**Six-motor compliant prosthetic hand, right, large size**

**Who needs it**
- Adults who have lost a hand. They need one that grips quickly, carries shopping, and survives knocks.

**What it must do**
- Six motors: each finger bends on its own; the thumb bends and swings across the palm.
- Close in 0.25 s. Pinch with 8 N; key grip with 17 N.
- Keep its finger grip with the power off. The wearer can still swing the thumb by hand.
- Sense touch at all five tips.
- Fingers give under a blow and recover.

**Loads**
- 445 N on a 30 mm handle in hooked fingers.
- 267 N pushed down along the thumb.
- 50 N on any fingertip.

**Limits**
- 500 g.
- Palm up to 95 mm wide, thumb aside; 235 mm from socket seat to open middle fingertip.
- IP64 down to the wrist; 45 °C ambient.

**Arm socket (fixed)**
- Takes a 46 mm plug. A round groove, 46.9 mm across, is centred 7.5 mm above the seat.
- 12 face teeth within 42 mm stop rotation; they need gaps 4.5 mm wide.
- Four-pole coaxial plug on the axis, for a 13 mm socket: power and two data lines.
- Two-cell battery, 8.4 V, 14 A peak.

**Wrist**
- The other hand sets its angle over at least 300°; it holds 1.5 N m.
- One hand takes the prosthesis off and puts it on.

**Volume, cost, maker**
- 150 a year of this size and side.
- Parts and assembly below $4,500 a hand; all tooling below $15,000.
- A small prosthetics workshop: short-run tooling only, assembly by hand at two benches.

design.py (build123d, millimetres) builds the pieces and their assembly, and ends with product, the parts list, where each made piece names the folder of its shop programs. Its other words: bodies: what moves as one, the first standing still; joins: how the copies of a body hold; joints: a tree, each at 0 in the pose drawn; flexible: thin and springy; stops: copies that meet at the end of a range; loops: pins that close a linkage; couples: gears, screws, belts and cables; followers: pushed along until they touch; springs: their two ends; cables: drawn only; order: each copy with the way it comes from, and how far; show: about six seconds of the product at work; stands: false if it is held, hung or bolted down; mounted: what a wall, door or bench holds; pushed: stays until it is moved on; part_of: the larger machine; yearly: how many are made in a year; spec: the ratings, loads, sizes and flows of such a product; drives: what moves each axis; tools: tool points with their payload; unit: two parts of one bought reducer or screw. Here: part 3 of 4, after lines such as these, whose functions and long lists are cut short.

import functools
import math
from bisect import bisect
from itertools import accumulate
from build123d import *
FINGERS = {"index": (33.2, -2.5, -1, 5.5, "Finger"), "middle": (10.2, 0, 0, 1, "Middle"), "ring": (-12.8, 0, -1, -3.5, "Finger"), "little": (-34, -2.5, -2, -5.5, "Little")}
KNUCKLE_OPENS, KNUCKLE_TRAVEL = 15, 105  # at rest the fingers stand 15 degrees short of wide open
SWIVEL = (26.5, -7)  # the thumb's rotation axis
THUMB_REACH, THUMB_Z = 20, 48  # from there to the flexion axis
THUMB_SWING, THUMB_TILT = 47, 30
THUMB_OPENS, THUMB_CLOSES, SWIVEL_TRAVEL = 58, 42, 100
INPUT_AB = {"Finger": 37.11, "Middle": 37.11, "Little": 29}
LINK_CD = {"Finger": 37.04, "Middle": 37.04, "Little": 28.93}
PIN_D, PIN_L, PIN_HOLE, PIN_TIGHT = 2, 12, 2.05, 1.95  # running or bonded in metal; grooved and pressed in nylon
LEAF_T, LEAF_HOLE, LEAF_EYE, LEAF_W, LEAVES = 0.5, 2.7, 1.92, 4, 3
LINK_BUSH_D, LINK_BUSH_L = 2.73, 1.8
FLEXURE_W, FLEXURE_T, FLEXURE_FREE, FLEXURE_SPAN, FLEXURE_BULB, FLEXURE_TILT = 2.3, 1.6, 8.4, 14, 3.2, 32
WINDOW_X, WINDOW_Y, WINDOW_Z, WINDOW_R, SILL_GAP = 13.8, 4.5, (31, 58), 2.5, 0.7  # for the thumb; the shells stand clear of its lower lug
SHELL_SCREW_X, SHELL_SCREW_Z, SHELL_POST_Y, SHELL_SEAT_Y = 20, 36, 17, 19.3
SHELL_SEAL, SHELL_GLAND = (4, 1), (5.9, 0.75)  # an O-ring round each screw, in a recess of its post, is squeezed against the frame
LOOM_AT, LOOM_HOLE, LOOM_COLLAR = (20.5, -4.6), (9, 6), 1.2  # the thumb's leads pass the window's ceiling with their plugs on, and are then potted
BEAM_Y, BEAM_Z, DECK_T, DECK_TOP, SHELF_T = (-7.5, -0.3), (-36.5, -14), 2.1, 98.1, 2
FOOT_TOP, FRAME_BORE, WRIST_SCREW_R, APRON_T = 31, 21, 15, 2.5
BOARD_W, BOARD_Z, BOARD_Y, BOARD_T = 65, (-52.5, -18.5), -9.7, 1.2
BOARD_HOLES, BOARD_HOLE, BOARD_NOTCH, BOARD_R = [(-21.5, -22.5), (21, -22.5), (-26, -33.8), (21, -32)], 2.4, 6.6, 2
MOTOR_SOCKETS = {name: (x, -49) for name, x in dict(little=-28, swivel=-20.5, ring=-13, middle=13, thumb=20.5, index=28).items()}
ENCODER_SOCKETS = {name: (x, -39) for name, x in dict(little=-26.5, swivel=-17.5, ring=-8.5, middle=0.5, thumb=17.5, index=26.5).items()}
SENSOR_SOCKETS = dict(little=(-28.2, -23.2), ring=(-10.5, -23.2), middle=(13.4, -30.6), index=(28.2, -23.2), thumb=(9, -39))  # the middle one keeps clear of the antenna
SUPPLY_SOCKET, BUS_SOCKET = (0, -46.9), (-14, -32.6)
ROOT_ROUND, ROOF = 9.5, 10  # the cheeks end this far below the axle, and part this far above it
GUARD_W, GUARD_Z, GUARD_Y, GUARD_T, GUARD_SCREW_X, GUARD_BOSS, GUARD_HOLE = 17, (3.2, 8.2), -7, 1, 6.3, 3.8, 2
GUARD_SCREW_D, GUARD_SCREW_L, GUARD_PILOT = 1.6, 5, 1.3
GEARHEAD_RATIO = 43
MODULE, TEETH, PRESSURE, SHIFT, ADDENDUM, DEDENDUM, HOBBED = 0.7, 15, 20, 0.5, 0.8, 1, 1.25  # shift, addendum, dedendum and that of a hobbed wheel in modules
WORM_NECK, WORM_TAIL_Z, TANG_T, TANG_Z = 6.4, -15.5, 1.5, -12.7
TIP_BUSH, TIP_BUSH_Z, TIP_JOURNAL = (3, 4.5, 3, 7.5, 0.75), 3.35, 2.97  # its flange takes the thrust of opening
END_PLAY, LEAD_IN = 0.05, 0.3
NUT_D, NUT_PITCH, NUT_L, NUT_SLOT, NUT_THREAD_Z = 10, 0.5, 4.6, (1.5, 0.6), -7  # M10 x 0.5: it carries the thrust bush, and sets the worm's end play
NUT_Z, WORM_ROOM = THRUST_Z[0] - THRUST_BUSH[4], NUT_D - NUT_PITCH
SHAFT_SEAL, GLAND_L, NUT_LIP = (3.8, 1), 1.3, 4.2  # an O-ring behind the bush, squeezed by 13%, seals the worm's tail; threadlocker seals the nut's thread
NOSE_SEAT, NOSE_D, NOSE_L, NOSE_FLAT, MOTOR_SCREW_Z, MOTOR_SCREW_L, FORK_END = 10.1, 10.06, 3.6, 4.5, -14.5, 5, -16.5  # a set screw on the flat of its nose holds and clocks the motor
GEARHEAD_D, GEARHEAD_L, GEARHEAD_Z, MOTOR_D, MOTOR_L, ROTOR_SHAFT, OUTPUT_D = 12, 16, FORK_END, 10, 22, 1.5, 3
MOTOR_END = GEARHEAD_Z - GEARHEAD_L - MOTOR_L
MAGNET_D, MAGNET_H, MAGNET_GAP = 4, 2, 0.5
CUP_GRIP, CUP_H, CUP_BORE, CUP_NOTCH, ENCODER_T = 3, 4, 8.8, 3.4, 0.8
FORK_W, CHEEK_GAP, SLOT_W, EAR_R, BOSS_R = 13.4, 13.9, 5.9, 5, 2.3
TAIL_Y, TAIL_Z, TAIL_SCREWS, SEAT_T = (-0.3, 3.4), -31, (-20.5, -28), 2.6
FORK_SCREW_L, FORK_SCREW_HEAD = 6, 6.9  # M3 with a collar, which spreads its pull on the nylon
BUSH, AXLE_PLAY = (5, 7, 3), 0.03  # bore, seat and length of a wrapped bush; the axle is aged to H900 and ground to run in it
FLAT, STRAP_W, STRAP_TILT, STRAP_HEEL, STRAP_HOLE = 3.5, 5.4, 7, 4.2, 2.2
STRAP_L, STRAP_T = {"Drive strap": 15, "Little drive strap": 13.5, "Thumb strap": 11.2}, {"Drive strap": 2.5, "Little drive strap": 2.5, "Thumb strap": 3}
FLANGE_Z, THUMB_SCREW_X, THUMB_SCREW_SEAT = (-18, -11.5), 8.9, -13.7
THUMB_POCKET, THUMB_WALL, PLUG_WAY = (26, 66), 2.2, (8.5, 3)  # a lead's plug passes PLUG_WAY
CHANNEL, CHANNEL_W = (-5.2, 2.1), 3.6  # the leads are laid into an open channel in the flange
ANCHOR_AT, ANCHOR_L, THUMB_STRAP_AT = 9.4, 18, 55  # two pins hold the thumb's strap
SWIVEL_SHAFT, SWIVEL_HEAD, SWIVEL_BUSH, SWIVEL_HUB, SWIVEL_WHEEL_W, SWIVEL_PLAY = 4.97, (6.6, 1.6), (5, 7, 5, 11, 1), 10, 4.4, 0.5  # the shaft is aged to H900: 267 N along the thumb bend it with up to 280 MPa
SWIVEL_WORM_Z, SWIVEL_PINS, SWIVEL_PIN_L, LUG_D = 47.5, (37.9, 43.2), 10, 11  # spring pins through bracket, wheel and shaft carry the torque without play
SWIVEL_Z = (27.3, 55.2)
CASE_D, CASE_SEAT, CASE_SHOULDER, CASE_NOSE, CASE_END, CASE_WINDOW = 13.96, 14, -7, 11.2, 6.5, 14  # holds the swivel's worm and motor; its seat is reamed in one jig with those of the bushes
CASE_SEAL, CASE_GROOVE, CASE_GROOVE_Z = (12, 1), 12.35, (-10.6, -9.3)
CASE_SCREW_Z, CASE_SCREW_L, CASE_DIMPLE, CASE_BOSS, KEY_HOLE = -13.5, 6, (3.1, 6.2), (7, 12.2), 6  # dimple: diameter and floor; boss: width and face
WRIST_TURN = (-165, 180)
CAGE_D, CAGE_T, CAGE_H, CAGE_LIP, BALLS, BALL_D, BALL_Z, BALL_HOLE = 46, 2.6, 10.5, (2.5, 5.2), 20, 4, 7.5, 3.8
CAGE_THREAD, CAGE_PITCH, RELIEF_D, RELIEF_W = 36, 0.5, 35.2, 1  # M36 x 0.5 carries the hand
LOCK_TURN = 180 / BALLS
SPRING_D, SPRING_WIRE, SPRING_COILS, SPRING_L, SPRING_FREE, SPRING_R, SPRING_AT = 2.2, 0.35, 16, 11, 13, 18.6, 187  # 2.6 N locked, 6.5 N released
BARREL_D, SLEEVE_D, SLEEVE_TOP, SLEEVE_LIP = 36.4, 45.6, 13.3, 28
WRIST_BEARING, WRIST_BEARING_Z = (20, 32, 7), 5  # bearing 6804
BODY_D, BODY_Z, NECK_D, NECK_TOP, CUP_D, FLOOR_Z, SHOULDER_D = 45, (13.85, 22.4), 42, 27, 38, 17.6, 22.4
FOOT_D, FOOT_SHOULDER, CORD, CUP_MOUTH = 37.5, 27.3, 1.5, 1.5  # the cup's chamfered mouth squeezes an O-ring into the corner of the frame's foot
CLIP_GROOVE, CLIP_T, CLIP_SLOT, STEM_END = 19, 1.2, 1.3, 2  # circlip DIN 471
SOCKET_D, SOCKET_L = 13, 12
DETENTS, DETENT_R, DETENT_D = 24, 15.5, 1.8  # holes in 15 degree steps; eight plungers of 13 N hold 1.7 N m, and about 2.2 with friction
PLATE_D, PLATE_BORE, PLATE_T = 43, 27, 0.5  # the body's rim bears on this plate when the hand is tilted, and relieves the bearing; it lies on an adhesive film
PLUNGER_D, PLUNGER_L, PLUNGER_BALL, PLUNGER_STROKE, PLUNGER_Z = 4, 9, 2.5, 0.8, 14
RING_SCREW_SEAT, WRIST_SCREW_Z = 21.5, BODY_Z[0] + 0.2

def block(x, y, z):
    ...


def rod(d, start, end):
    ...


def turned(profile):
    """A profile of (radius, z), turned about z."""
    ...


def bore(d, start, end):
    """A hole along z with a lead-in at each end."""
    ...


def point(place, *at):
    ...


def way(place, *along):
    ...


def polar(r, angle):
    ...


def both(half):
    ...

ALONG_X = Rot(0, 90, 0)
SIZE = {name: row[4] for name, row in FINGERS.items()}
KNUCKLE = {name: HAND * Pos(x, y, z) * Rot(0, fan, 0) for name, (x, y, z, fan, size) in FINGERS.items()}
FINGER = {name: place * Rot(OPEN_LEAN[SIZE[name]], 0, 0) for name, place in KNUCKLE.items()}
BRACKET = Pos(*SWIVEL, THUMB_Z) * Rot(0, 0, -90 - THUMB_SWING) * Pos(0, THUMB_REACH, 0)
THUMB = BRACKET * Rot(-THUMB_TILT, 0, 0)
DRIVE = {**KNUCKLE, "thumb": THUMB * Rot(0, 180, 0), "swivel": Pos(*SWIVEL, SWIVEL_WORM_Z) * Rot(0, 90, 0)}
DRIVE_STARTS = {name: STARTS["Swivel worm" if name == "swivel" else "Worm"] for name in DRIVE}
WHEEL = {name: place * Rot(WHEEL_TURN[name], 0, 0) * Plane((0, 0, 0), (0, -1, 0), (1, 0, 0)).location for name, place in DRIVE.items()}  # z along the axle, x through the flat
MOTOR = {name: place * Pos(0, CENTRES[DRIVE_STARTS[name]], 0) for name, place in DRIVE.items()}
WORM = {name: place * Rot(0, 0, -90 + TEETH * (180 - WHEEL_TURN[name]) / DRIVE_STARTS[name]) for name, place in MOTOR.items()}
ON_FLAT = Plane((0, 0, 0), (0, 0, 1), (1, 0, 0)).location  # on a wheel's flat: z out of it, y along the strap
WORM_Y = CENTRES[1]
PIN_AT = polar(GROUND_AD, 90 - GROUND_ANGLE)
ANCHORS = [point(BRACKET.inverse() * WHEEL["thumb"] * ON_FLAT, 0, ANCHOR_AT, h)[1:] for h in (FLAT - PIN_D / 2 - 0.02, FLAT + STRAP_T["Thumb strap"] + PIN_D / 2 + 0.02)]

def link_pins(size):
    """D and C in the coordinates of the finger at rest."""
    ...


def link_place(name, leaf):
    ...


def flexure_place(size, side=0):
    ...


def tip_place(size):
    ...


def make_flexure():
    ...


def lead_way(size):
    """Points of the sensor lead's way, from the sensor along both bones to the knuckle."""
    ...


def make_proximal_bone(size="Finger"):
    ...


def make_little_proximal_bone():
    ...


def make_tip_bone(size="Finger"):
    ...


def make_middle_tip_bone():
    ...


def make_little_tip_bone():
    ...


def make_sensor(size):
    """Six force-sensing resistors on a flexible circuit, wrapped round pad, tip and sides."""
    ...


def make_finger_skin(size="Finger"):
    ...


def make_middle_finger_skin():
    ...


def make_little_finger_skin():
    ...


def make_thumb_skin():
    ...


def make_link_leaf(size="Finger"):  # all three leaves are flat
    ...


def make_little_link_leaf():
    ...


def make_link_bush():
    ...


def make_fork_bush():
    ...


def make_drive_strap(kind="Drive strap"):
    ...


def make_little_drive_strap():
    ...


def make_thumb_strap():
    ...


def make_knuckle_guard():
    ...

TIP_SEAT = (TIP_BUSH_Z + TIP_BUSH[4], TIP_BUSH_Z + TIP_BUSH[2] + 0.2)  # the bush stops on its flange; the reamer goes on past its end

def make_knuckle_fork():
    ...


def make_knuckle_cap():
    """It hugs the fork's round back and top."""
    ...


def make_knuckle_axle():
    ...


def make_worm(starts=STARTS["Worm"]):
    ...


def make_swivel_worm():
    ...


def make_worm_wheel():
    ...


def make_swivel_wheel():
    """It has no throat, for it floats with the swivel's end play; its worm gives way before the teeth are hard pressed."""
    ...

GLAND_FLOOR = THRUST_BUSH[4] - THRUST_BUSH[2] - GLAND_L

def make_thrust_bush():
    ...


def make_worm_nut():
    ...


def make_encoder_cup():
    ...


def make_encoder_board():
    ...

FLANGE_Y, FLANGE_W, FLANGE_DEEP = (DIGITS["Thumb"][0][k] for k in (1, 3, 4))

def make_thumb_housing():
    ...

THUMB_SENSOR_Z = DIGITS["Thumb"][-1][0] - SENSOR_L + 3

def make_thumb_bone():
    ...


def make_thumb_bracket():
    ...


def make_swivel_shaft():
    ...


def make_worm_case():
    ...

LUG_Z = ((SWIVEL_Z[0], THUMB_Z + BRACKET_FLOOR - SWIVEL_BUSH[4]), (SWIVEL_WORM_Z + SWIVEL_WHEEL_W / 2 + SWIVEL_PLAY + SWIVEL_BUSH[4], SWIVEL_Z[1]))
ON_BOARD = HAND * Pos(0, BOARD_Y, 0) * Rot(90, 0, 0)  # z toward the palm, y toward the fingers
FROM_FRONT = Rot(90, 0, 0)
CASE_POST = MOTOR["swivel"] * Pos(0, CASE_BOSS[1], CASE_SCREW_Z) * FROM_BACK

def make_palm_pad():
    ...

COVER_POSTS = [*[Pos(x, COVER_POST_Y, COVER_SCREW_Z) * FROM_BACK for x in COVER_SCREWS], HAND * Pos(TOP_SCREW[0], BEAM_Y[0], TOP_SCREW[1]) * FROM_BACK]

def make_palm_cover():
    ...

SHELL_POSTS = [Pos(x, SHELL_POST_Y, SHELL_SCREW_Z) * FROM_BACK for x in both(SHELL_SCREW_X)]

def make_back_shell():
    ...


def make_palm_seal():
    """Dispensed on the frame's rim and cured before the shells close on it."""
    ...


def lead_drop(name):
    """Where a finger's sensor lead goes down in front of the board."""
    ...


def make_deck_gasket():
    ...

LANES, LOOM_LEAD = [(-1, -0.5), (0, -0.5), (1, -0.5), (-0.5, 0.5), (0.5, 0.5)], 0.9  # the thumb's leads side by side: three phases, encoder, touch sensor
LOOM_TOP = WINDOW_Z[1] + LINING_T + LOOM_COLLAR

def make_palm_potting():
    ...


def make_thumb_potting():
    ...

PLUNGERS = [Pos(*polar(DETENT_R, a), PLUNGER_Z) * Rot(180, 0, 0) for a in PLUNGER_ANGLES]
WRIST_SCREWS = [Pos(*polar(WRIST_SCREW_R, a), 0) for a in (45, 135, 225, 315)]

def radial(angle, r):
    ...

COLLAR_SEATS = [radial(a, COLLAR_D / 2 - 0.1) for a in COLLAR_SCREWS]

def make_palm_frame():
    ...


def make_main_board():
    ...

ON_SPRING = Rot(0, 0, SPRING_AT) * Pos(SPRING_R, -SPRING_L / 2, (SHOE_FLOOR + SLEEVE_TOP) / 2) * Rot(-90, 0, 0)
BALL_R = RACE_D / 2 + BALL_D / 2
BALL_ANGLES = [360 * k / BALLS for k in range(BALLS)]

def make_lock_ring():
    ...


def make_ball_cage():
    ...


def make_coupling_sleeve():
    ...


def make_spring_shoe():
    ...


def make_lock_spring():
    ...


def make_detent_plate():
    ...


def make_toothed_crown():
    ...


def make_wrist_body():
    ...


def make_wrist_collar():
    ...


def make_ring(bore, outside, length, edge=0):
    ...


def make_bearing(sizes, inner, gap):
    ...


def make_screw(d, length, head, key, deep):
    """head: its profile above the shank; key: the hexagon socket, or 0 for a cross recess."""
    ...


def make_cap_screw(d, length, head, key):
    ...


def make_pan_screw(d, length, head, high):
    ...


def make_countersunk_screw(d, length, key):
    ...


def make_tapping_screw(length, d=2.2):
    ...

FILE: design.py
def make_insert(d, length):
    with BuildPart() as insert:
        Cylinder((d + 1) / 2, length, align=(Align.CENTER, Align.CENTER, Align.MAX))
        Hole(d / 2)
    return insert.part


def make_pin(length):
    with BuildPart() as pin:
        Cylinder(PIN_D / 2, length, align=(Align.CENTER, Align.CENTER, Align.MIN))
        chamfer(pin.edges().filter_by(GeomType.CIRCLE), 0.2)
    return pin.part


def make_ball(d, z=0):
    with BuildPart() as ball:
        with Locations((0, 0, z)):
            Sphere(d / 2)
    return ball.part


def make_flanged_bush(inside, outside, length, flange, thick):
    with BuildPart() as bush:
        add(turned([(inside / 2, thick - length), (outside / 2 - 0.3, thick - length), (outside / 2, thick - length + 0.5), (outside / 2, 0), (flange / 2, 0), (flange / 2, thick), (inside / 2 + 0.3, thick), (inside / 2, thick - 0.3)]))
    return bush.part


def make_wrapped_bush(inside, outside, length):
    with BuildPart() as bush:
        Cylinder(outside / 2, length, align=(Align.CENTER, Align.CENTER, Align.MIN))
        chamfer(bush.edges().filter_by(GeomType.CIRCLE), 0.25)
        add(bore(inside, 0, length), mode=Mode.SUBTRACT)
    return bush.part


def make_set_screw(d, length, key):
    with BuildPart() as screw:
        add(turned([(0, -length), (0.38 * d, -length), (d / 2, 0.12 * d - length), (d / 2, 0), (0, 0)]))
        with BuildSketch():
            RegularPolygon(key / 2, 6, major_radius=False)
        extrude(amount=-2, mode=Mode.SUBTRACT)
    return screw.part


MOTOR_FRONT = GEARHEAD_Z - GEARHEAD_L


def make_motor_case():
    shaft, out, nose = ROTOR_SHAFT / 2 + 0.02, OUTPUT_D / 2 + 0.02, GEARHEAD_Z + NOSE_L
    with BuildPart() as case:
        add(turned([(shaft, MOTOR_END), (MOTOR_D / 2, MOTOR_END), (MOTOR_D / 2, MOTOR_FRONT), (GEARHEAD_D / 2, MOTOR_FRONT), (GEARHEAD_D / 2, GEARHEAD_Z), (NOSE_D / 2, GEARHEAD_Z), (NOSE_D / 2, nose - LEAD_IN),
                    (NOSE_D / 2 - LEAD_IN, nose), (OUTPUT_D, nose), (OUTPUT_D, GEARHEAD_Z), (out, GEARHEAD_Z), (out, GEARHEAD_Z - 3), (4.2, GEARHEAD_Z - 3), (4.2, GEARHEAD_Z - 5.2), (shaft, GEARHEAD_Z - 5.2),
                    (shaft, MOTOR_FRONT - 3), (2.8, MOTOR_FRONT - 3), (2.8, MOTOR_END + 3), (shaft, MOTOR_END + 3)]))
        add(block(both(5), (-NOSE_D, -NOSE_FLAT), (GEARHEAD_Z, nose)), mode=Mode.SUBTRACT)  # on the side of its wires
    return case.part


def make_motor_rotor():
    with BuildPart() as rotor:
        add(rod(ROTOR_SHAFT, (0, 0, MOTOR_END - MAGNET_GAP - MAGNET_H), (0, 0, GEARHEAD_Z - 5.3)))
        add(rod(5, (0, 0, MOTOR_END + 3.1), (0, 0, MOTOR_FRONT - 3.1)))
    return rotor.part


def make_gearhead_output():
    with BuildPart() as output:
        add(rod(OUTPUT_D, (0, 0, GEARHEAD_Z - 3.1), (0, 0, TANG_Z - 0.3)))
        add(rod(8, (0, 0, GEARHEAD_Z - 5.1), (0, 0, GEARHEAD_Z - 3.1)))
        add([block(both(3), sorted((side * (TANG_T / 2 - 0.05), side * 3)), (WORM_TAIL_Z - 0.3, 0)) for side in (-1, 1)], mode=Mode.SUBTRACT)
    return output.part


def make_coaxial_socket():
    """Four contact rings in steps, for the prosthetic socket's coaxial plug."""
    with BuildPart() as socket:
        Cylinder(SOCKET_D / 2 - 0.02, SOCKET_L, align=(Align.CENTER, Align.CENTER, Align.MIN))
        for k in range(4):
            Cylinder(4.5 - k, 2.5 * (k + 1), align=(Align.CENTER, Align.CENTER, Align.MIN), mode=Mode.SUBTRACT)
    return socket.part


def make_o_ring(inside, cord):
    with BuildPart() as ring:
        Torus((inside + cord) / 2, cord / 2)
    return ring.part


def make_circlip():
    inner, wide, lug, gap = CLIP_GROOVE / 2, 2.6, 4, 3.6
    with BuildPart() as ring:
        with BuildSketch():
            with Locations((0, 0.2 * wide)):
                Circle(inner + 0.8 * wide)
            with Locations(*[(x, -0.6 * inner) for x in both((gap + lug) / 2)]):
                Rectangle(lug, inner + lug, align=(Align.CENTER, Align.MAX))
            Circle(inner + lug, mode=Mode.INTERSECT)
            Circle(inner, mode=Mode.SUBTRACT)
            Rectangle(gap, inner + 2 * lug, align=(Align.CENTER, Align.MAX), mode=Mode.SUBTRACT)
            with Locations(*[(x, -10.9) for x in both((gap + lug) / 2)]):
                Circle(1, mode=Mode.SUBTRACT)
        extrude(amount=CLIP_T)
    return ring.part


def make_plunger_body():
    r = PLUNGER_BALL / 2
    with BuildPart() as body:
        add(turned([(0, -PLUNGER_L), (PLUNGER_D / 2 - 0.3, -PLUNGER_L), (PLUNGER_D / 2, 0.3 - PLUNGER_L), (PLUNGER_D / 2, -0.3), (PLUNGER_D / 2 - 0.3, 0), (r - 0.02, 0), (r - 0.02, -0.15), (r + 0.05, -0.15),
                    (r + 0.05, -0.6 * PLUNGER_L), (0, -0.6 * PLUNGER_L)]))
        add(block(both(3), both(0.3), (-PLUNGER_L, 0.6 - PLUNGER_L)), mode=Mode.SUBTRACT)
    return body.part


# ---- The hand put together
FLIP = Rot(180, 0, 0)
FIVE = [*FINGERS, "thumb"]
DIGIT = {**FINGER, "thumb": THUMB}
ENCODER = {name: place * Pos(0, 0, MOTOR_END - CUP_H - ENCODER_T) for name, place in MOTOR.items()}
STRAP = {name: WHEEL[name] * ON_FLAT * Pos(0, 0, FLAT) for name in FIVE}
ON_STRAP = {name: place * Pos(0, 0, STRAP_T["Thumb strap" if name == "thumb" else "Drive strap"]) for name, place in STRAP.items()}
ON_GUARD = FINGER["little"] * Pos(0, GUARD_Y, sum(GUARD_Z) / 2) * FROM_FRONT
ON_SHAFT = Pos(*SWIVEL, 0) * Rot(0, 0, -90 - THUMB_SWING)
SWIVEL_BUSHES = [Pos(*SWIVEL, LUG_Z[0][1]), Pos(*SWIVEL, LUG_Z[1][0]) * FLIP]

DETENT_BALL_Z = SLEEVE_TOP + PLATE_T + math.sqrt(PLUNGER_BALL**2 - DETENT_D**2) / 2
DETENT_LIFT = PLUNGER_Z + PLUNGER_BALL / 2 - DETENT_BALL_Z

if __name__ == "__main__":
    wrist_inner, wrist_outer = make_bearing(WRIST_BEARING, 23.8, 0.5)
    thrust_bush, shaft_seal, shell_seal, fork_bush = make_thrust_bush(), make_o_ring(*SHAFT_SEAL), make_o_ring(*SHELL_SEAL), make_fork_bush()
    tip_bush, nut, motor_screw = make_flanged_bush(*TIP_BUSH), make_worm_nut(), make_set_screw(2.5, MOTOR_SCREW_L, 1.3)
    ball, plunger, plunger_ball = make_ball(BALL_D), make_plunger_body(), make_ball(PLUNGER_BALL, PLUNGER_STROKE - PLUNGER_BALL / 2)
    case, output, rotor, magnet = make_motor_case(), make_gearhead_output(), make_motor_rotor(), make_ring(ROTOR_SHAFT + 0.04, MAGNET_D, MAGNET_H)
    cup, encoder, worm, wheel = make_encoder_cup(), make_encoder_board(), make_worm(), make_worm_wheel()
    fork, cap, bush, axle, strap = make_knuckle_fork(), make_knuckle_cap(), make_wrapped_bush(*BUSH), make_knuckle_axle(), make_drive_strap()
    leaf, little_leaf, link_bush, pin, anchor, flexure = make_link_leaf(), make_little_link_leaf(), make_link_bush(), make_pin(PIN_L), make_pin(ANCHOR_L), make_flexure()
    proximal, tip, skin, sensor, swivel_bush = make_proximal_bone(), make_tip_bone(), make_finger_skin(), make_sensor("Finger"), make_flanged_bush(*SWIVEL_BUSH)
    m2_insert, shell_insert, wrist_insert = make_insert(2, 4), make_insert(2.5, 4), make_insert(3, 5)
    strap_screw, swivel_pin, board_screw, guard_screw = make_cap_screw(2, 8, 3.8, 1.5), make_ring(1.2, PIN_D, SWIVEL_PIN_L, 0.2), make_tapping_screw(6.5), make_pan_screw(GUARD_SCREW_D, GUARD_SCREW_L, 3.2, 1.3)
    thumb_screw, cover_screw, shell_screw = make_cap_screw(2, 8, 3.8, 1.5), make_cap_screw(2, 6, 3.8, 1.5), make_cap_screw(2.5, 6, 4.5, 2)
    fork_screw = make_screw(3, FORK_SCREW_L, [(FORK_SCREW_HEAD / 2, 0), (FORK_SCREW_HEAD / 2, 0.6), (2.6, 0.7), (1.3, 1.65)], 2, 1.1)
    wrist_screw, collar_screw = make_countersunk_screw(3, 8, 2), make_countersunk_screw(2, 5, 1.3)
    assembly = Compound(children=[
        Location() * make_ball_cage(),  # Ball cage-1
        *[Pos(*polar(BALL_R, a), BALL_Z) * ball for a in BALL_ANGLES],  # Coupling ball
        Location() * make_lock_ring(),  # Lock ring-1
        Location() * make_coupling_sleeve(),  # Coupling sleeve-1
        Location() * make_spring_shoe(),  # Spring shoe-1
        ON_SPRING * make_lock_spring(),  # Lock spring-1
        Pos(0, 0, SLEEVE_TOP) * make_detent_plate(),  # Detent plate-1
        Location() * make_toothed_crown(),  # Toothed crown-1
        Pos(0, 0, WRIST_BEARING_Z) * wrist_outer,  # Wrist bearing outer ring-1
        Pos(0, 0, WRIST_BEARING_Z) * wrist_inner,  # Wrist bearing inner ring-1
        Pos(0, 0, WRIST_BEARING_Z - CLIP_T) * make_circlip(),  # Circlip-1
        Pos(0, 0, FOOT_SHOULDER - CORD / 2) * make_o_ring(FOOT_D, CORD),  # O-ring-1
        Location() * make_wrist_body(),  # Wrist body-1
        Pos(0, 0, STEM_END) * make_coaxial_socket(),  # Coaxial socket-1
        *[place * plunger for place in PLUNGERS],  # Plunger body
        *[place * Pos(0, 0, DETENT_LIFT - PLUNGER_STROKE) * plunger_ball for place in PLUNGERS],  # Plunger ball
        Location() * make_wrist_collar(),  # Wrist collar-1
        *[place * collar_screw for place in COLLAR_SEATS],  # Collar screw
        radial(-90, RING_SCREW_SEAT) * make_pan_screw(2, 5, 4, 1.6),  # Ring screw-1
        *[place * Pos(0, 0, WRIST_SCREW_Z) * FLIP * wrist_screw for place in WRIST_SCREWS],  # Wrist screw
        *[place * Pos(0, 0, FLOOR_Z) * FLIP * wrist_insert for place in WRIST_SCREWS],  # Wrist insert
        Location() * make_palm_frame(),  # Palm frame-1
        Location() * make_palm_seal(),  # Palm seal-1
        Pos(0, 0, DECK_TOP) * make_deck_gasket(),  # Deck gasket-1
        Location() * make_palm_potting(),  # Palm potting-1
        THUMB * make_thumb_potting(),  # Thumb potting-1
        Location() * make_palm_cover(),  # Palm cover-1
        Location() * make_palm_pad(),  # Palm pad-1
        *[post * m2_insert for post in COVER_POSTS],  # Cover insert
        *[post * Pos(0, 0, APRON_T) * cover_screw for post in COVER_POSTS],  # Cover screw
        Location() * make_back_shell(),  # Back shell-1
        *[post * shell_insert for post in SHELL_POSTS],  # Shell insert
        *[post * Pos(0, 0, SHELL_GLAND[1] / 2) * shell_seal for post in SHELL_POSTS],  # Shell seal
        *[post * Pos(0, 0, SHELL_SEAT_Y - SHELL_POST_Y) * shell_screw for post in SHELL_POSTS],  # Shell screw
        ON_BOARD * make_main_board(),  # Main board-1
        *[ON_BOARD * Pos(x, z, BOARD_T) * board_screw for x, z in BOARD_HOLES],  # Board screw
        *[place * case for place in MOTOR.values()],  # Gear motor
        *[place * output for place in WORM.values()],  # Gearhead output
        *[place * rotor for place in MOTOR.values()],  # Motor rotor
        *[place * Pos(0, 0, MOTOR_END - MAGNET_GAP - MAGNET_H) * magnet for place in MOTOR.values()],  # Encoder magnet
        *[place * Pos(0, 0, MOTOR_END) * cup for place in MOTOR.values()],  # Encoder cup
        *[place * encoder for place in ENCODER.values()],  # Encoder board
        *[WORM[name] * worm for name in FIVE],  # Worm
        WORM["swivel"] * make_swivel_worm(),  # Swivel worm-1
        MOTOR["swivel"] * make_worm_case(),  # Worm case-1
        MOTOR["swivel"] * Pos(0, 0, sum(CASE_GROOVE_Z) / 2) * make_o_ring((CASE_GROOVE + CASE_SEAT) / 2 - CASE_SEAL[1], CASE_SEAL[1]),  # Case seal-1
        CASE_POST * make_insert(3, 4),  # Case insert-1
        CASE_POST * Pos(0, 0, CASE_DIMPLE[1] + CASE_SCREW_L - CASE_BOSS[1]) * make_set_screw(3, CASE_SCREW_L, 1.5),  # Case screw-1
        *[place * Pos(0, 0, TIP_SEAT[0]) * FLIP * tip_bush for place in MOTOR.values()],  # Tip bush
        *[place * Pos(0, 0, NUT_Z) * nut for place in MOTOR.values()],  # Worm nut
        *[place * Pos(0, 0, NUT_Z) * thrust_bush for place in MOTOR.values()],  # Thrust bush
        *[place * Pos(0, 0, NUT_Z + GLAND_FLOOR + GLAND_L / 2) * shaft_seal for place in MOTOR.values()],  # Shaft seal
        *[place * Pos(0, -NOSE_FLAT - MOTOR_SCREW_L, MOTOR_SCREW_Z) * FROM_FRONT * motor_screw for place in MOTOR.values()],  # Motor screw
        *[WHEEL[name] * wheel for name in FIVE],  # Worm wheel
        WHEEL["swivel"] * make_swivel_wheel(),  # Swivel wheel-1
        *[place * fork for place in KNUCKLE.values()],  # Knuckle fork
        *[place * cap for place in KNUCKLE.values()],  # Knuckle cap
        *[place * Pos(0, TAIL_Y[0] - SEAT_T, z) * FROM_FRONT * fork_screw for place in KNUCKLE.values() for z in TAIL_SCREWS],  # Fork screw
        *[DRIVE[name] * Rot(0, side, 0) * Pos(0, 0, FORK_W / 2 - LEAD_IN - BUSH[2]) * bush for name in FIVE for side in both(90)],  # Knuckle bush
        *[WHEEL[name] * Rot(180 if name == "little" else 0, 0, 0) * axle for name in FIVE],  # Knuckle axle
        *[STRAP[name] * strap for name in ("index", "middle", "ring")],  # Drive strap
        STRAP["little"] * make_little_drive_strap(),  # Little drive strap-1
        STRAP["thumb"] * make_thumb_strap(),  # Thumb strap-1
        *[ON_STRAP[name] * strap_screw for name in ("index", "middle", "ring", "thumb")],  # Strap screw
        ON_STRAP["little"] * strap_screw,  # Little strap screw-1
        *[link_place(name, k) * leaf for name in ("index", "middle", "ring") for k in range(LEAVES)],  # Link leaf
        *[link_place("little", k) * little_leaf for k in range(LEAVES)],  # Little link leaf
        *[link_place(name, LEAVES / 2) * Pos(0, LINK_CD[size], -LINK_BUSH_L / 2) * link_bush for name, size in SIZE.items()],  # Link bush
        *[link_place(name, LEAVES / 2) * fork_bush for name in FINGERS],  # Fork bush
        *[place * Pos(-PIN_L / 2, *PIN_AT) * ALONG_X * pin for place in KNUCKLE.values()],  # Fork pin
        *[place * Pos(-PIN_L / 2, *link_pins(SIZE[name])[1]) * ALONG_X * pin for name, place in FINGER.items()],  # Bone pin
        *[FINGER[name] * proximal for name in ("index", "middle", "ring")],  # Proximal bone
        FINGER["little"] * make_little_proximal_bone(),  # Little proximal bone-1
        *[FINGER[name] * tip for name in ("index", "ring")],  # Tip bone
        FINGER["middle"] * make_middle_tip_bone(),  # Middle tip bone-1
        FINGER["little"] * make_little_tip_bone(),  # Little tip bone-1
        *[place * flexure_place(SIZE[name], side) * flexure for name, place in FINGER.items() for side in (-1, 1)],  # Flexure
        FINGER["index"] * sensor,  # Touch sensor-1
        FINGER["ring"] * make_sensor("Finger"),  # Ring touch sensor-1
        FINGER["middle"] * make_sensor("Middle"),  # Middle touch sensor-1
        FINGER["little"] * make_sensor("Little"),  # Little touch sensor-1
        *[FINGER[name] * skin for name in ("index", "ring")],  # Finger skin
        FINGER["middle"] * make_middle_finger_skin(),  # Middle finger skin-1
        FINGER["little"] * make_little_finger_skin(),  # Little finger skin-1
        ON_GUARD * make_knuckle_guard(),  # Knuckle guard-1
        *[ON_GUARD * Pos(x, 0, GUARD_T) * guard_screw for x in both(GUARD_SCREW_X)],  # Guard screw
        DRIVE["thumb"] * make_thumb_housing(),  # Thumb housing-1
        THUMB * make_thumb_bone(),  # Thumb bone-1
        THUMB * make_sensor("Thumb"),  # Thumb touch sensor-1
        THUMB * make_thumb_skin(),  # Thumb skin-1
        *[DRIVE["thumb"] * Pos(x, FLANGE_Y, FLANGE_Z[0]) * m2_insert for x in both(THUMB_SCREW_X)],  # Thumb insert
        *[DRIVE["thumb"] * Pos(x, FLANGE_Y, THUMB_SCREW_SEAT) * thumb_screw for x in both(THUMB_SCREW_X)],  # Thumb screw
        BRACKET * make_thumb_bracket(),  # Thumb bracket-1
        *[BRACKET * Pos(-ANCHOR_L / 2, *at) * ALONG_X * anchor for at in ANCHORS],  # Anchor pin
        ON_SHAFT * make_swivel_shaft(),  # Swivel shaft-1
        *[ON_SHAFT * Pos(-SWIVEL_PIN_L / 2, 0, z) * ALONG_X * swivel_pin for z in SWIVEL_PINS],  # Swivel pin
        *[place * swivel_bush for place in SWIVEL_BUSHES],  # Swivel bush
    ])


# ---- The product
def copies(name, count, first=1):
    return [f"{name}-{k}" for k in range(first, first + count)]


def made(name, material, finish, **more):
    return {name: {"folder": name.lower().replace(" ", "_"), "material": material, "finish": finish, **more}}


def thread(male, d, pitch, z, y=0):
    return [{"male": male, "d": d, "pitch": pitch, "from": [0, y, z[0]], "to": [0, y, z[1]]}]


def nut_seat(y):
    return thread(False, NUT_D, NUT_PITCH, (NUT_Z - NUT_L, NUT_THREAD_Z), y)


def bought(name, sold_as, finish=None, **more):
    return {name: {"bought": sold_as, **({"finish": finish} if finish else {}), **more}}


def step(what, towards, travel):
    return {"put": [what] if isinstance(what, str) else what, "from": towards, "travel": travel}


def poured(copy):
    """Silicone is cast, and sealant dispensed, onto what is there. A finger's joints are first cast full of soluble wax, which is washed out afterwards."""
    return {"put": [copy], "in_place": "poured"}


def group(name, first, *steps):
    return {"group": name, "steps": [{"put": [first] if isinstance(first, str) else first}, *steps]}


def hinge(name, on, moves, place, axis, **more):
    return {"name": name, "type": "hinge", "on": on, "moves": moves, "at": point(place, 0, 0, 0), "axis": way(place, *axis), **more}


X, Y, Z, MINUS_X, MINUS_Y, MINUS_Z = [1, 0, 0], [0, 1, 0], [0, 0, 1], [-1, 0, 0], [0, -1, 0], [0, 0, -1]
NUMBER = {name: k for k, name in enumerate(DRIVE, 1)}
WORMS = dict(zip(DRIVE, [*copies("Worm", 5), "Swivel worm-1"]))
WHEELS = dict(zip(DRIVE, [*copies("Worm wheel", 5), "Swivel wheel-1"]))
CASES = dict(zip(DRIVE, [*copies("Knuckle fork", 4), "Thumb housing-1", "Worm case-1"]))
AXES = dict(zip(DRIVE, [*(f"{name} knuckle" for name in FINGERS), "thumb flexion", "thumb rotation"]))
STRAPS = dict(zip(FIVE, [*copies("Drive strap", 3), "Little drive strap-1", "Thumb strap-1"]))
STRAP_SCREWS = dict(zip(FIVE, [*copies("Strap screw", 3), "Little strap screw-1", "Strap screw-4"]))
PROXIMALS = dict(zip(FINGERS, [*copies("Proximal bone", 3), "Little proximal bone-1"]))
TIPS = dict(zip(FIVE, ["Tip bone-1", "Middle tip bone-1", "Tip bone-2", "Little tip bone-1", "Thumb bone-1"]))
SENSORS = dict(zip(FIVE, ["Touch sensor-1", "Middle touch sensor-1", "Ring touch sensor-1", "Little touch sensor-1", "Thumb touch sensor-1"]))
SKINS = dict(zip(FIVE, ["Finger skin-1", "Middle finger skin-1", "Finger skin-2", "Little finger skin-1", "Thumb skin-1"]))
LINKS = dict(zip(FINGERS, [*(copies("Link leaf", LEAVES, 1 + LEAVES * k) for k in range(3)), copies("Little link leaf", LEAVES)]))
BUSHES = {name: copies("Knuckle bush", 2, 2 * NUMBER[name] - 1) for name in FIVE}
LINK_BUSHES = {name: [f"Fork bush-{NUMBER[name]}", f"Link bush-{NUMBER[name]}"] for name in FINGERS}
FLEXURES = {name: dict(zip((-1, 1), copies("Flexure", 2, 2 * NUMBER[name] - 1))) for name in FINGERS}
STRIPS = [(f"{name} {word} flexure", name, side) for name in FINGERS for side, word in ((-1, "outer"), (1, "inner"))]
GUARD_PARTS = ["Knuckle guard-1", *copies("Guard screw", 2)]
MIDDLE_JOINT = {name: place * Pos(0, 0, INPUT_AB[SIZE[name]]) for name, place in FINGER.items()}
MIDDLE_RANGE = [-23, 86]
DETENT_NUMBERS = range(1, len(PLUNGERS) + 1)


def of(name, *pieces):
    """The copies of these pieces that belong to one drive."""
    return [f"{piece}-{NUMBER[name]}" for piece in pieces]


def stator(name):
    return of(name, "Gear motor", "Encoder cup", "Encoder board", "Tip bush", "Worm nut", "Thrust bush", "Shaft seal", "Motor screw")


def drive_steps(name):
    """The worm goes into its case on its bearings and the nut sets its play; then the motor, with its encoder on, slides onto the worm's slot."""
    out, back = way(MOTOR[name], *Z), way(MOTOR[name], *MINUS_Z)
    return [step(of(name, "Tip bush"), back, 45), step(WORMS[name], back, 45),
            group(f"{name} nut", of(name, "Worm nut"), step(of(name, "Shaft seal"), out, 6), step(of(name, "Thrust bush"), out, 5)), step(f"@{name} nut", back, 30),
            group(f"{name} motor", of(name, "Gear motor", "Gearhead output", "Motor rotor"), *[step(copy, back, 10) for copy in of(name, "Encoder magnet", "Encoder cup", "Encoder board")]),
            step(f"@{name} motor", back, 30), step(of(name, "Motor screw"), way(MOTOR[name], *MINUS_Y), 12)]


def bush_steps(name):
    return [step(copy, way(DRIVE[name], side, 0, 0), 15) for copy, side in zip(BUSHES[name], (-1, 1))]


def axle_step(name):
    return step(of(name, "Knuckle axle"), way(DRIVE[name], -1 if name == "little" else 1, 0, 0), 25)


def strap_screw_step(name):
    return step(STRAP_SCREWS[name], way(STRAP[name], *Z), 12)


def finger_unit(name):
    knuckle, finger = KNUCKLE[name], FINGER[name]
    digit = group(f"{name} digit", PROXIMALS[name], step(TIPS[name], way(finger, 0, -1, 2), 15), *[step(copy, way(finger, side, 0, 0), 10) for side, copy in FLEXURES[name].items()],
                  step(SENSORS[name], way(finger * tip_place(SIZE[name]), 0, -1, 1), 20), poured(SKINS[name]))
    link = group(f"{name} link", LINKS[name][0], *[step(leaf, way(knuckle, *X), 3) for leaf in LINKS[name][1:]], step(LINK_BUSHES[name], way(knuckle, *MINUS_X), 6))
    guard = [step(GUARD_PARTS[0], way(ON_GUARD, *Z), 10), step(GUARD_PARTS[1:], way(ON_GUARD, *Z), 10)] if name == "little" else []
    return group(f"{name} unit", CASES[name], *bush_steps(name), *drive_steps(name), step(WHEELS[name], way(knuckle, *MINUS_Y), 15), link, step(f"@{name} link", way(knuckle, 0, -1, 1), 25),
                 step(of(name, "Fork pin"), way(knuckle, *X), 15), step(of(name, "Knuckle cap"), way(knuckle, *Y), 10), digit, step(f"@{name} digit", way(link_place(name, 0), *Y), 60),
                 step(of(name, "Bone pin"), way(finger, *X), 20), axle_step(name), step(STRAPS[name], way(STRAP[name], *MINUS_Y), 18), strap_screw_step(name), *guard)


def lead(d, finish, *legs):
    """A cable along straight runs with round bends; each leg is a body and the corners that lie on it."""
    corners = [(body, Vector(at)) for body, *spots in legs for at in spots]
    runs = [(b - a).normalized() for (_, a), (_, b) in zip(corners, corners[1:])]
    stations = [(*corners[0], runs[0])]
    for (body, at), before, after in zip(corners[1:], runs, runs[1:]):
        reach = LEAD_BEND * d * math.tan(math.radians(before.get_angle(after)) / 2)
        stations += [(body, at - before * reach, before), (body, at + after * reach, after)]
    return {"d": d, "finish": finish, "through": [[body, list(at), list(along)] for body, at, along in (*stations, (*corners[-1], runs[-1]))]}


def at_socket(socket, *offsets):
    """Points by a socket of the main board: sideways, toward the fingers, and above the board."""
    return [point(ON_BOARD, socket[0] + x, socket[1] + y, BOARD_T + z) for x, y, z in offsets]


def points(place, *spots):
    return [point(place, *at) for at in spots]


def over_motor_sockets(name, start):
    return at_socket(ENCODER_SOCKETS[name], (0, start, 2.5), (0, -5.5, 2.5), (0, -2, 0.8))


def supply_leads():
    """Three wires for each pole and the flat bus pair: up through the foot, round the front of the swivel's motor, and on to their plugs."""
    rise = lambda x, y: [(x, y, STEM_END + SOCKET_L), (x, y, 27), (x, y - 5.5, 41), (x, y - 5.5, 54)]
    return [*[lead(SUPPLY_LEAD, "red rubber" if contact < 0 else "black rubber", ("palm", *rise(0.7 * contact, 0), *at_socket(SUPPLY_SOCKET, (contact, -9, 1), (contact, -4, 1)))) for contact in range(-5, 6, 2)],
            lead(ENCODER_LEAD, "white rubber", ("palm", *rise(-3, -1.5), *at_socket(BUS_SOCKET, (0, -20, 2.8), (0, -5.5, 2.5), (0, -2, 0.8))))]


def at_motor_socket(name, x, start):
    return at_socket(MOTOR_SOCKETS[name], (x, start, 1), (x, -2, 1))


def phase_wires(name, reach, rise):
    """The motor's three wires, side by side."""
    return [lead(MOTOR_LEAD, finish, ("palm", *points(MOTOR[name], (x, -4.6, MOTOR_TAIL), (x, -reach, MOTOR_TAIL + rise)), *at_motor_socket(name, 1.7 * x, -6.6))) for x, finish in PHASES]


def drive_leads(name):
    rise = points(MOTOR[name], (2.4, -2, ENCODER_TAIL), (2.4, -6.8, ENCODER_TAIL), (2.4, -6.8, MOTOR_TAIL + 1.5))
    return [*phase_wires(name, 8, 1.5), lead(ENCODER_LEAD, "grey rubber", ("palm", *rise, *over_motor_sockets(name, -15.4)))]


def swivel_leads():
    return [*phase_wires("swivel", 17, 0), lead(ENCODER_LEAD, "grey rubber", ("palm", *points(MOTOR["swivel"], (0, -2, ENCODER_TAIL), (0, -9.5, ENCODER_TAIL)), *over_motor_sockets("swivel", -16)))]


def sensor_lead(name):
    """Along both bones, round the front of the fork's ear and down through the gasket to the board. It is laid with the finger wide open, and slackens as it closes."""
    x, y = lead_drop(name)
    way_in = points(FINGER[name], *lead_way(SIZE[name]), (x, -2.6, ROOF - 2.6))
    return lead(SENSOR_LEAD, "black rubber", (f"{name} fingertip", *way_in[:2]), (f"{name} finger", *way_in[2:]),
                ("palm", *points(KNUCKLE[name], (x, -6.8, 3), (x, y, -10), (x, y, -18.6 - FINGERS[name][2])), *at_socket(SENSOR_SOCKETS[name], (0, 2, 0.8))))


def lane(corners, offset):
    """Corners that run beside the given ones, at a steady offset."""
    corners, offset = [Vector(at) for at in corners], Vector(offset)
    runs, beside = [(b - a).normalized() for a, b in zip(corners, corners[1:])], [corners[0] + offset]
    for at, before, after in zip(corners[1:], runs, [*runs[1:], runs[-1]]):
        beside.append(beside[-1] + before * ((at - beside[-1]).dot(before + after) / before.dot(before + after)))
    return [list(at) for at in beside]


def thumb_lead(x, y, start, end):
    """Potted at both ends. Between them it passes over the housing's round ear, clear of wheel and strap, and lies in a bight on the upper lug, which pays out as the thumb opens."""
    (cx, cy), (hx, hy), level = CHANNEL, LOOM_AT, (SWIVEL_Z[1] + WINDOW_Z[1]) / 2
    loom = lane([*points(THUMB, (cx, cy, THUMB_POCKET[0] - 1), (cx, cy, 11.1)), point(BRACKET, cx, -THUMB_REACH, level - THUMB_Z), (hx + 8, BIGHT_Y, level), (hx, BIGHT_Y, level), (hx, hy, level), (hx, hy, LOOM_TOP + 0.9)], way(THUMB, x, y, 0))
    inside = points(THUMB, (x, *start), (x, cy + y, start[1]), (x, cy + y, THUMB_POCKET[0] + 8))
    return lead(LOOM_LEAD, "black rubber", ("thumb", *inside, *loom[:2]), ("swivel", loom[2]), ("palm", *loom[3:], *end))


def thumb_leads():
    return [*[thumb_lead(x, y, (WORM_Y - 4.6, -MOTOR_TAIL), at_motor_socket("thumb", 1.7 * x, -3.4)) for x, y in LANES[:3]],
            thumb_lead(*LANES[4], (WORM_Y - 2, 0.4 - ENCODER_TAIL), over_motor_sockets("thumb", -11)),
            thumb_lead(*LANES[3], (-1.6, THUMB_SENSOR_Z), at_socket(SENSOR_SOCKETS["thumb"], (0, -9, 2.5), (0, -5.5, 2.5), (0, -2, 0.8)))]


SUPPLY_LEAD, MOTOR_LEAD, ENCODER_LEAD, SENSOR_LEAD, LEAD_BEND = 1.3, 0.9, 0.6, 0.8, 3.2  # flat leads by their thickness; bend radius in diameters
BIGHT_Y = WINDOW_Y - 1.8
PHASES = [(-1, "red rubber"), (0, "yellow rubber"), (1, "blue rubber")]
MOTOR_TAIL, ENCODER_TAIL = MOTOR_END - 0.5, MOTOR_END - CUP_H - ENCODER_T - 0.6
THUMB_UNIT = group("thumb unit", "Thumb housing-1", *bush_steps("thumb"), *drive_steps("thumb"), step(WHEELS["thumb"], way(THUMB, *MINUS_Y), 15), step(STRAPS["thumb"], way(STRAP["thumb"], *Y), 18),
                   group("thumb digit", "Thumb bone-1", step(copies("Thumb insert", 2), way(THUMB, *MINUS_Z), 8), step(SENSORS["thumb"], way(THUMB, 0, -1, 1), 25), poured(SKINS["thumb"])),
                   step("@thumb digit", way(THUMB, *Z), 50), step(copies("Thumb screw", 2), way(THUMB, *MINUS_Z), 25), poured("Thumb potting-1"))
COUPLING = group("coupling", "Ball cage-1", *[{"put": [f"Coupling ball-{k}"], "path": [[*polar(-5, a), 0], [0, 0, 10]]} for k, a in enumerate(BALL_ANGLES, 1)], step("Lock ring-1", Z, 10),
                 step("Coupling sleeve-1", Z, 15), step(["Wrist bearing outer ring-1", "Wrist bearing inner ring-1"], MINUS_Z, 15), step("Toothed crown-1", MINUS_Z, 8),
                 step("Spring shoe-1", Z, 5), step("Lock spring-1", Z, 5), step("Detent plate-1", Z, 8))
GEAR_MOTOR = f"brushless motor 10 mm, 8.4 V, 50000 rpm, with planetary gearbox 12 mm, {GEARHEAD_RATIO}:1"
PLUNGER = "ball plunger M4 x 9, slot, steel, heavy spring, 12 to 18 N"
SEALANT = "polyurethane sealant, Shore 25 A"
CARRIED, HANDLE_AT = 445, 38  # the lever about the knuckles of a handle of 30 in the hooked fingers
SENSOR_FILM = "touch sensor, six force-sensing resistors on a flexible circuit with I2C converter, 3.3 V"
BLACK, SILICONE, ANODISED, STAINLESS, BLACKENED = "#2b2b2d plastic", "#303032 rubber", "#202022 anodised", "stainless steel", "blackened steel"

product = {
    "name": "Six-motor compliant prosthetic hand",
    "yearly": 150,
    "pieces": {
        **made("Ball cage", "aluminium 7075-T6", ANODISED, threads=thread(False, CAGE_THREAD, CAGE_PITCH, CAGE_LIP)), **made("Coupling sleeve", "aluminium 7075-T6", ANODISED, threads=thread(True, CAGE_THREAD, CAGE_PITCH, CAGE_LIP)),
        **made("Toothed crown", "aluminium 7075-T6", "aluminium"), **made("Lock ring", "stainless steel 420", "steel"),
        **made("Wrist body", "aluminium 7075-T6", ANODISED), **made("Wrist collar", "PA12", BLACK),
        **made("Spring shoe", "PA12", BLACK), **made("Lock spring", "stainless steel 304", STAINLESS), **made("Detent plate", "stainless spring steel 301", STAINLESS), **made("Deck gasket", "foam", "black foam"),
        **made("Palm frame", "PA12", BLACK), **made("Palm cover", "PA12", BLACK), **made("Palm pad", "silicone", SILICONE), **made("Back shell", "PA12", BLACK),
        **made("Main board", "FR4", "green plastic"), **made("Encoder board", "FR4", "green plastic"), **made("Encoder cup", "PA12", BLACK),
        **made("Worm", "stainless steel 420", "steel"), **made("Swivel worm", "stainless steel 420", "steel"),
        **made("Worm wheel", "phosphor bronze", "bronze"), **made("Swivel wheel", "phosphor bronze", "bronze"),
        **made("Knuckle fork", "aluminium 7075-T6", ANODISED, threads=nut_seat(WORM_Y)), **made("Knuckle cap", "PA12", BLACK), **made("Knuckle axle", "stainless steel 17-4PH", STAINLESS),
        **made("Drive strap", "stainless steel 420", STAINLESS), **made("Little drive strap", "stainless steel 420", BLACKENED), **made("Thumb strap", "stainless steel 420", STAINLESS),
        **made("Link leaf", "stainless spring steel 301", STAINLESS), **made("Little link leaf", "stainless spring steel 301", STAINLESS), **made("Link bush", "phosphor bronze", "bronze"),
        **made("Fork bush", "phosphor bronze", "bronze"), **made("Thrust bush", "phosphor bronze", "bronze"), **made("Knuckle guard", "aluminium 5052-H32", ANODISED),
        **made("Proximal bone", "PA12", BLACK), **made("Little proximal bone", "PA12", BLACK), **made("Flexure", "TPU", BLACK),
        **made("Tip bone", "PA12", BLACK), **made("Middle tip bone", "PA12", BLACK), **made("Little tip bone", "PA12", BLACK), **made("Thumb bone", "PA12", BLACK),
        **made("Finger skin", "silicone", SILICONE), **made("Middle finger skin", "silicone", SILICONE), **made("Little finger skin", "silicone", SILICONE), **made("Thumb skin", "silicone", SILICONE),
        **made("Thumb housing", "aluminium 7075-T6", "aluminium", threads=nut_seat(WORM_Y)), **made("Thumb bracket", "aluminium 7075-T6", ANODISED), **made("Swivel shaft", "stainless steel 17-4PH", STAINLESS),
        **made("Worm case", "aluminium 7075-T6", ANODISED, threads=nut_seat(0)), **made("Worm nut", "aluminium 7075-T6", ANODISED, threads=thread(True, NUT_D, NUT_PITCH, (-NUT_L, 0))),
        **{name: {"bought": f"{SEALANT}, {how}", "material": "polyurethane rubber", "finish": "black rubber", "grams": grams}
           for name, how, grams in (("Palm seal", "dispensed bead", 1), ("Palm potting", "potted in the palm", 0.1), ("Thumb potting", "potted in the thumb", 0.1))},
        # The gear motors come with a flat on the nose, tang and rear shaft, and the touch sensors cut to each digit and set to its address, both to order
        **bought("Gear motor", GEAR_MOTOR, "steel", material="steel", grams=17.5),
        **bought("Gearhead output", GEAR_MOTOR, "steel", material="steel", grams=1.2), **bought("Motor rotor", GEAR_MOTOR, "steel", material="steel", grams=2.6),
        **bought("Encoder magnet", "ring magnet 4 x 1.5 x 2, magnetised across, neodymium", "nickel", material="neodymium", grams=0.16),
        **bought("Tip bush", "flanged plain bush 3 x 4.5 x 3, flange 7.5, plastic", "dark grey plastic", material="filled pa6 with solid lubricant", grams=0.07),
        **bought("Wrist bearing outer ring", "BEARING 6804"), **bought("Wrist bearing inner ring", "BEARING 6804"), **bought("Coupling ball", "BALL 4"),
        **bought("Knuckle bush", f"wrapped composite bush {BUSH[0]} x {BUSH[1]} x {BUSH[2]}", "tin-plated steel", material="mild steel strip with sintered bronze and PTFE lining", grams=0.42),
        **bought("Shaft seal", f"ORING {SHAFT_SEAL[0]}x{SHAFT_SEAL[1]}", material="rubber NBR"), **bought("Case seal", f"ORING {CASE_SEAL[0]}x{CASE_SEAL[1]}", material="rubber NBR"),

        **bought("Shell seal", f"ORING {SHELL_SEAL[0]}x{SHELL_SEAL[1]}", material="rubber NBR"), **bought("Case screw", f"ISO4026 M3x{CASE_SCREW_L}", STAINLESS), **bought("Case insert", "INSERT M3x4"),
        **bought("Swivel bush", "flanged plain bush 5 x 7 x 5, flange 11, plastic", "dark grey plastic", material="filled pa6 with solid lubricant", grams=0.22),
        **bought("Circlip", "shaft circlip DIN 471 20 x 1.2, groove 19 x 1.3", "blackened spring steel", material="spring steel", grams=1.3), **bought("O-ring", f"ORING {FOOT_D}x{CORD}"),
        **bought("Plunger body", PLUNGER, BLACKENED, material="mild steel", grams=0.67, threads=[{"male": True, "d": PLUNGER_D, "pitch": 0.7, "from": [0, 0, -PLUNGER_L], "to": [0, 0, 0]}]),
        **bought("Plunger ball", PLUNGER, "hardened steel", material="hardened steel", grams=0.06),
        **bought("Coaxial socket", "coaxial rotary socket for prosthetic wrists, 4 contacts, 15 A", "black plastic", material="PBT and brass", grams=3),
        **{name: {"bought": f"{SENSOR_FILM}, {digit}, address {address:#x}", "material": "polyimide", "finish": "#b8742a plastic", "grams": 0.4, "flexible": True}
           for address, (name, digit) in enumerate((("Touch sensor", "index finger"), ("Middle touch sensor", "middle finger"), ("Ring touch sensor", "ring finger"), ("Little touch sensor", "little finger"), ("Thumb touch sensor", "thumb")), 0x10)},
        **bought("Fork pin", f"hardened dowel pin 2 m6 x {PIN_L}, stainless steel, ISO 8734", "steel", material="hardened stainless steel 420", grams=0.29),
        **bought("Anchor pin", f"hardened dowel pin 2 m6 x {ANCHOR_L}, steel, ISO 8734", BLACKENED, material="hardened steel", grams=0.44),
        **bought("Bone pin", f"grooved pin 2 x {PIN_L}, half-length taper, stainless steel, ISO 8745", STAINLESS, material="stainless steel 303", grams=0.29),
        **bought("Strap screw", "ISO4762 M2x8", "zinc flake steel"), **bought("Little strap screw", "ISO4762 M2x8", "black zinc flake steel"), **bought("Motor screw", f"ISO4026 M2.5x{MOTOR_SCREW_L}", STAINLESS), **bought("Ring screw", "ISO7045 M2x5", STAINLESS),
        **bought("Swivel pin", f"slotted spring pin ISO 8752 2 x {SWIVEL_PIN_L}, heavy duty, stainless", STAINLESS, material="stainless spring steel 301", grams=0.15),
        **bought("Board screw", "TAPPING 2.2x6.5"),
        **bought("Fork screw", f"button head screw with collar ISO 7380-2 M3 x {FORK_SCREW_L}", BLACKENED, material="steel", grams=0.55, threads=[{"male": True, "d": 3, "pitch": 0.5, "from": [0, 0, 0], "to": [0, 0, -FORK_SCREW_L]}]),
        **bought("Guard screw", f"thread-forming screw for plastics {GUARD_SCREW_D} x {GUARD_SCREW_L}, pan head, stainless", STAINLESS, material=STAINLESS, grams=0.12,
                 threads=[{"male": True, "d": GUARD_SCREW_D, "pitch": -0.6, "from": [0, 0, 0], "to": [0, 0, -GUARD_SCREW_L]}]),
        **bought("Thumb screw", "ISO4762 M2x8", BLACKENED), **bought("Cover screw", "ISO4762 M2x6"), **bought("Shell screw", "ISO4762 M2.5x6", BLACKENED),
        **bought("Wrist screw", "ISO10642 M3x8"), **bought("Collar screw", "ISO10642 M2x5", BLACKENED),
        **bought("Thumb insert", "INSERT M2x4"), **bought("Cover insert", "INSERT M2x4"), **bought("Shell insert", "INSERT M2.5x4"), **bought("Wrist insert", "INSERT M3x5"),
    },
    "bodies": {
        "coupling": ["Ball cage-1", *copies("Coupling ball", BALLS), "Coupling sleeve-1", "Lock spring-1", "Detent plate-1", "Toothed crown-1", "Wrist bearing outer ring-1"],
        "lock ring": ["Lock ring-1", "Spring shoe-1"],
        "palm": ["Wrist body-1", "Wrist bearing inner ring-1", "Circlip-1", "Coaxial socket-1", *copies("Plunger body", len(PLUNGERS)), "Wrist collar-1", *copies("Collar screw", 2), "Ring screw-1", *copies("Wrist screw", 4),
                 *copies("Wrist insert", 4), "Palm frame-1", "Palm cover-1", "Palm pad-1", *copies("Cover insert", 3), *copies("Cover screw", 3), "Back shell-1", *copies("Shell insert", 2), *copies("Shell seal", 2), *copies("Shell screw", 2),
                 "O-ring-1", "Palm seal-1", "Deck gasket-1", "Palm potting-1", "Main board-1", *copies("Board screw", 4), *copies("Fork screw", 8), *copies("Swivel bush", 2), "Worm case-1", "Case seal-1", "Case insert-1", "Case screw-1", *stator("swivel"),
                 *[copy for name in FINGERS for copy in (*of(name, "Knuckle fork", "Knuckle cap", "Fork pin"), *BUSHES[name], *stator(name))]],
        **{f"detent ball {k}": [f"Plunger ball-{k}"] for k in DETENT_NUMBERS},
        **{f"{name} finger": [PROXIMALS[name], SKINS[name], STRAPS[name], STRAP_SCREWS[name], *of(name, "Worm wheel", "Knuckle axle"), *(GUARD_PARTS if name == "little" else [])] for name in FINGERS},
        **{f"{name} fingertip": [TIPS[name], SENSORS[name], *of(name, "Bone pin")] for name in FINGERS},
        **{body: [FLEXURES[name][side]] for body, name, side in STRIPS},
        **{f"{name} link": [*LINKS[name], *LINK_BUSHES[name]] for name in FINGERS},
        "swivel": ["Thumb bracket-1", "Swivel shaft-1", "Swivel wheel-1", *copies("Swivel pin", 2), *copies("Anchor pin", 2), STRAPS["thumb"], STRAP_SCREWS["thumb"], *of("thumb", "Worm wheel", "Knuckle axle")],
        "thumb": ["Thumb housing-1", "Thumb potting-1", TIPS["thumb"], SENSORS["thumb"], SKINS["thumb"], *copies("Thumb insert", 2), *copies("Thumb screw", 2), *BUSHES["thumb"], *stator("thumb")],
        **{f"{name} worm": [WORMS[name], *of(name, "Gearhead output")] for name in DRIVE},
        **{f"{name} rotor": of(name, "Motor rotor", "Encoder magnet") for name in DRIVE},
    },
    "joins": [
        ["Spring shoe-1", "Lock ring-1", "glue"], ["Detent plate-1", "Coupling sleeve-1", "glue"],
        *[[copy, "Palm frame-1", "glue"] for copy in ("Palm seal-1", "Palm potting-1", "Deck gasket-1")], ["Thumb potting-1", "Thumb housing-1", "glue"],
        *[[pin, copy, "press"] for pin, hub in zip(copies("Swivel pin", 2), ("Thumb bracket-1", "Swivel wheel-1")) for copy in (hub, "Swivel shaft-1")],
        ["Wrist bearing outer ring-1", "Coupling sleeve-1", "press"], ["Toothed crown-1", "Coupling sleeve-1", "press"],
        ["Wrist bearing inner ring-1", "Wrist body-1", "press"], ["Coaxial socket-1", "Wrist body-1", "glue"], ["Palm pad-1", "Palm cover-1", "overmould"], ["Back shell-1", "Palm frame-1", "snap"],
        ["Circlip-1", "Wrist body-1", "snap"],
        *[[copy, "Palm frame-1", "press"] for copy in (*copies("Wrist insert", 4), *copies("Shell insert", 2), "Case insert-1", *copies("Swivel bush", 2))],
        *[[copy, "Palm cover-1", "press"] for copy in copies("Cover insert", 3)], *[[copy, "Thumb bone-1", "press"] for copy in copies("Thumb insert", 2)],
        *[[copy, "Thumb bracket-1", "glue"] for copy in copies("Anchor pin", 2)],
        *[join for name in DRIVE for join in ([*of(name, "Encoder magnet", "Motor rotor"), "glue"], [*of(name, "Encoder cup", "Gear motor"), "glue"], [*of(name, "Encoder board", "Encoder cup"), "glue"],
                                              [*of(name, "Thrust bush", "Worm nut"), "press"], [*of(name, "Tip bush"), CASES[name], "press"],
                                              [*of(name, "Worm nut"), CASES[name], "glue"])],
        *[join for name in FIVE for join in (*[[copy, CASES[name], "press"] for copy in BUSHES[name]], [SENSORS[name], TIPS[name], "glue"], [SKINS[name], TIPS[name], "overmould"])],
        *[join for name in FINGERS for join in ([*of(name, "Knuckle cap", "Knuckle fork"), "glue"], [*of(name, "Fork pin", "Knuckle fork"), "glue"], [*of(name, "Bone pin"), TIPS[name], "press"], [STRAPS[name], PROXIMALS[name], "glue"],
                                                *[[copy, PROXIMALS[name], "press"] for copy in FLEXURES[name].values()], [SKINS[name], PROXIMALS[name], "overmould"], *[[copy, leaf, "press"] for copy in LINK_BUSHES[name] for leaf in LINKS[name]])],
    ],
    "joints": [
        hinge("wrist", "coupling", "palm", Location(), Z, range=list(WRIST_TURN), holds_by=["Plunger ball-1", "Detent plate-1"]),
        hinge("wrist lock", "coupling", "lock ring", Location(), Z, range=[0, LOCK_TURN]),
        *[{"name": f"detent {k}", "type": "slide", "on": "palm", "moves": f"detent ball {k}", "at": point(place, 0, 0, 0), "axis": Z, "range": [0, DETENT_LIFT]} for k, place in enumerate(PLUNGERS, 1)],
        *[hinge(AXES[name], "palm", f"{name} finger", place, X, range=[-KNUCKLE_OPENS, KNUCKLE_TRAVEL - KNUCKLE_OPENS]) for name, place in KNUCKLE.items()],  # an empty fist ends on the palm
        *[hinge(f"{name} middle joint", f"{name} finger", f"{name} fingertip", place, X, range=MIDDLE_RANGE, flexes=SKINS[name]) for name, place in MIDDLE_JOINT.items()],
        *[hinge(body, f"{name} finger", body, MIDDLE_JOINT[name], X, range=MIDDLE_RANGE, flexes=FLEXURES[name][side]) for body, name, side in STRIPS],
        *[hinge(f"{name} link", "palm", f"{name} link", place * Pos(0, *PIN_AT), X) for name, place in KNUCKLE.items()],
        hinge(AXES["swivel"], "palm", "swivel", DRIVE["swivel"], X, range=[-THUMB_SWING, SWIVEL_TRAVEL - THUMB_SWING]),
        hinge(AXES["thumb"], "swivel", "thumb", THUMB, X, range=[-THUMB_OPENS, THUMB_CLOSES]),
        *[hinge(f"{name} {part}", "thumb" if name == "thumb" else "palm", f"{name} {part}", place, Z) for name, place in MOTOR.items() for part in ("worm", "rotor")],
    ],
    # At power-up each drive opens at low current until it meets its stop, and counts from there; in use it stays a degree short of it.
    # The wrist stops where the end of its groove holds the lock ring's dog against the end of the sleeve's slot
    "stops": [*[{"joint": AXES[name], "at": -KNUCKLE_OPENS, "between": [PROXIMALS[name], CASES[name]]} for name in FINGERS],
              {"joint": AXES["thumb"], "at": -THUMB_OPENS, "between": ["Thumb housing-1", "Thumb bracket-1"]}, {"joint": AXES["swivel"], "at": -THUMB_SWING, "between": ["Thumb bracket-1", "Palm frame-1"]},
              *[{"joint": "wrist lock", "at": at, "between": ["Lock ring-1", "Coupling sleeve-1"]} for at in (0, LOCK_TURN)], *[{"joint": "wrist", "at": at, "between": ["Lock ring-1", "Coupling sleeve-1"]} for at in WRIST_TURN]],
    "springs": [{"copy": "Lock spring-1", "from": ["coupling", point(ON_SPRING, 0, 0, SPRING_L)], "to": ["lock ring", point(ON_SPRING, 0, 0, 0)]}],
    "loops": [*[{"between": [f"{name} link", f"{name} fingertip"], "at": point(place, 0, *link_pins(SIZE[name])[1]), "axis": way(place, *X)} for name, place in FINGER.items()],
              *[{"between": [body, f"{name} fingertip"], "at": point(FINGER[name] * flexure_place(SIZE[name], side), 0, FLEXURE_SPAN / 2, 0), "axis": way(FINGER[name], *X)} for body, name, side in STRIPS]],
    "couples": [couple for name in DRIVE for couple in ({"follows": f"{name} worm", "drive": AXES[name], "ratio": -TEETH / DRIVE_STARTS[name], "between": [WORMS[name], WHEELS[name]]},
                                                        {"follows": f"{name} rotor", "drive": f"{name} worm", "ratio": GEARHEAD_RATIO, "between": of(name, "Motor rotor", "Gearhead output"), "unit": True})],
    "followers": [*[{"joint": f"detent {k}", "between": [f"Plunger ball-{k}", "Detent plate-1"], "toward": -1} for k in DETENT_NUMBERS],
                  {"joint": "wrist lock", "between": ["Lock ring-1", "Wrist body-1"], "pushed": True}],
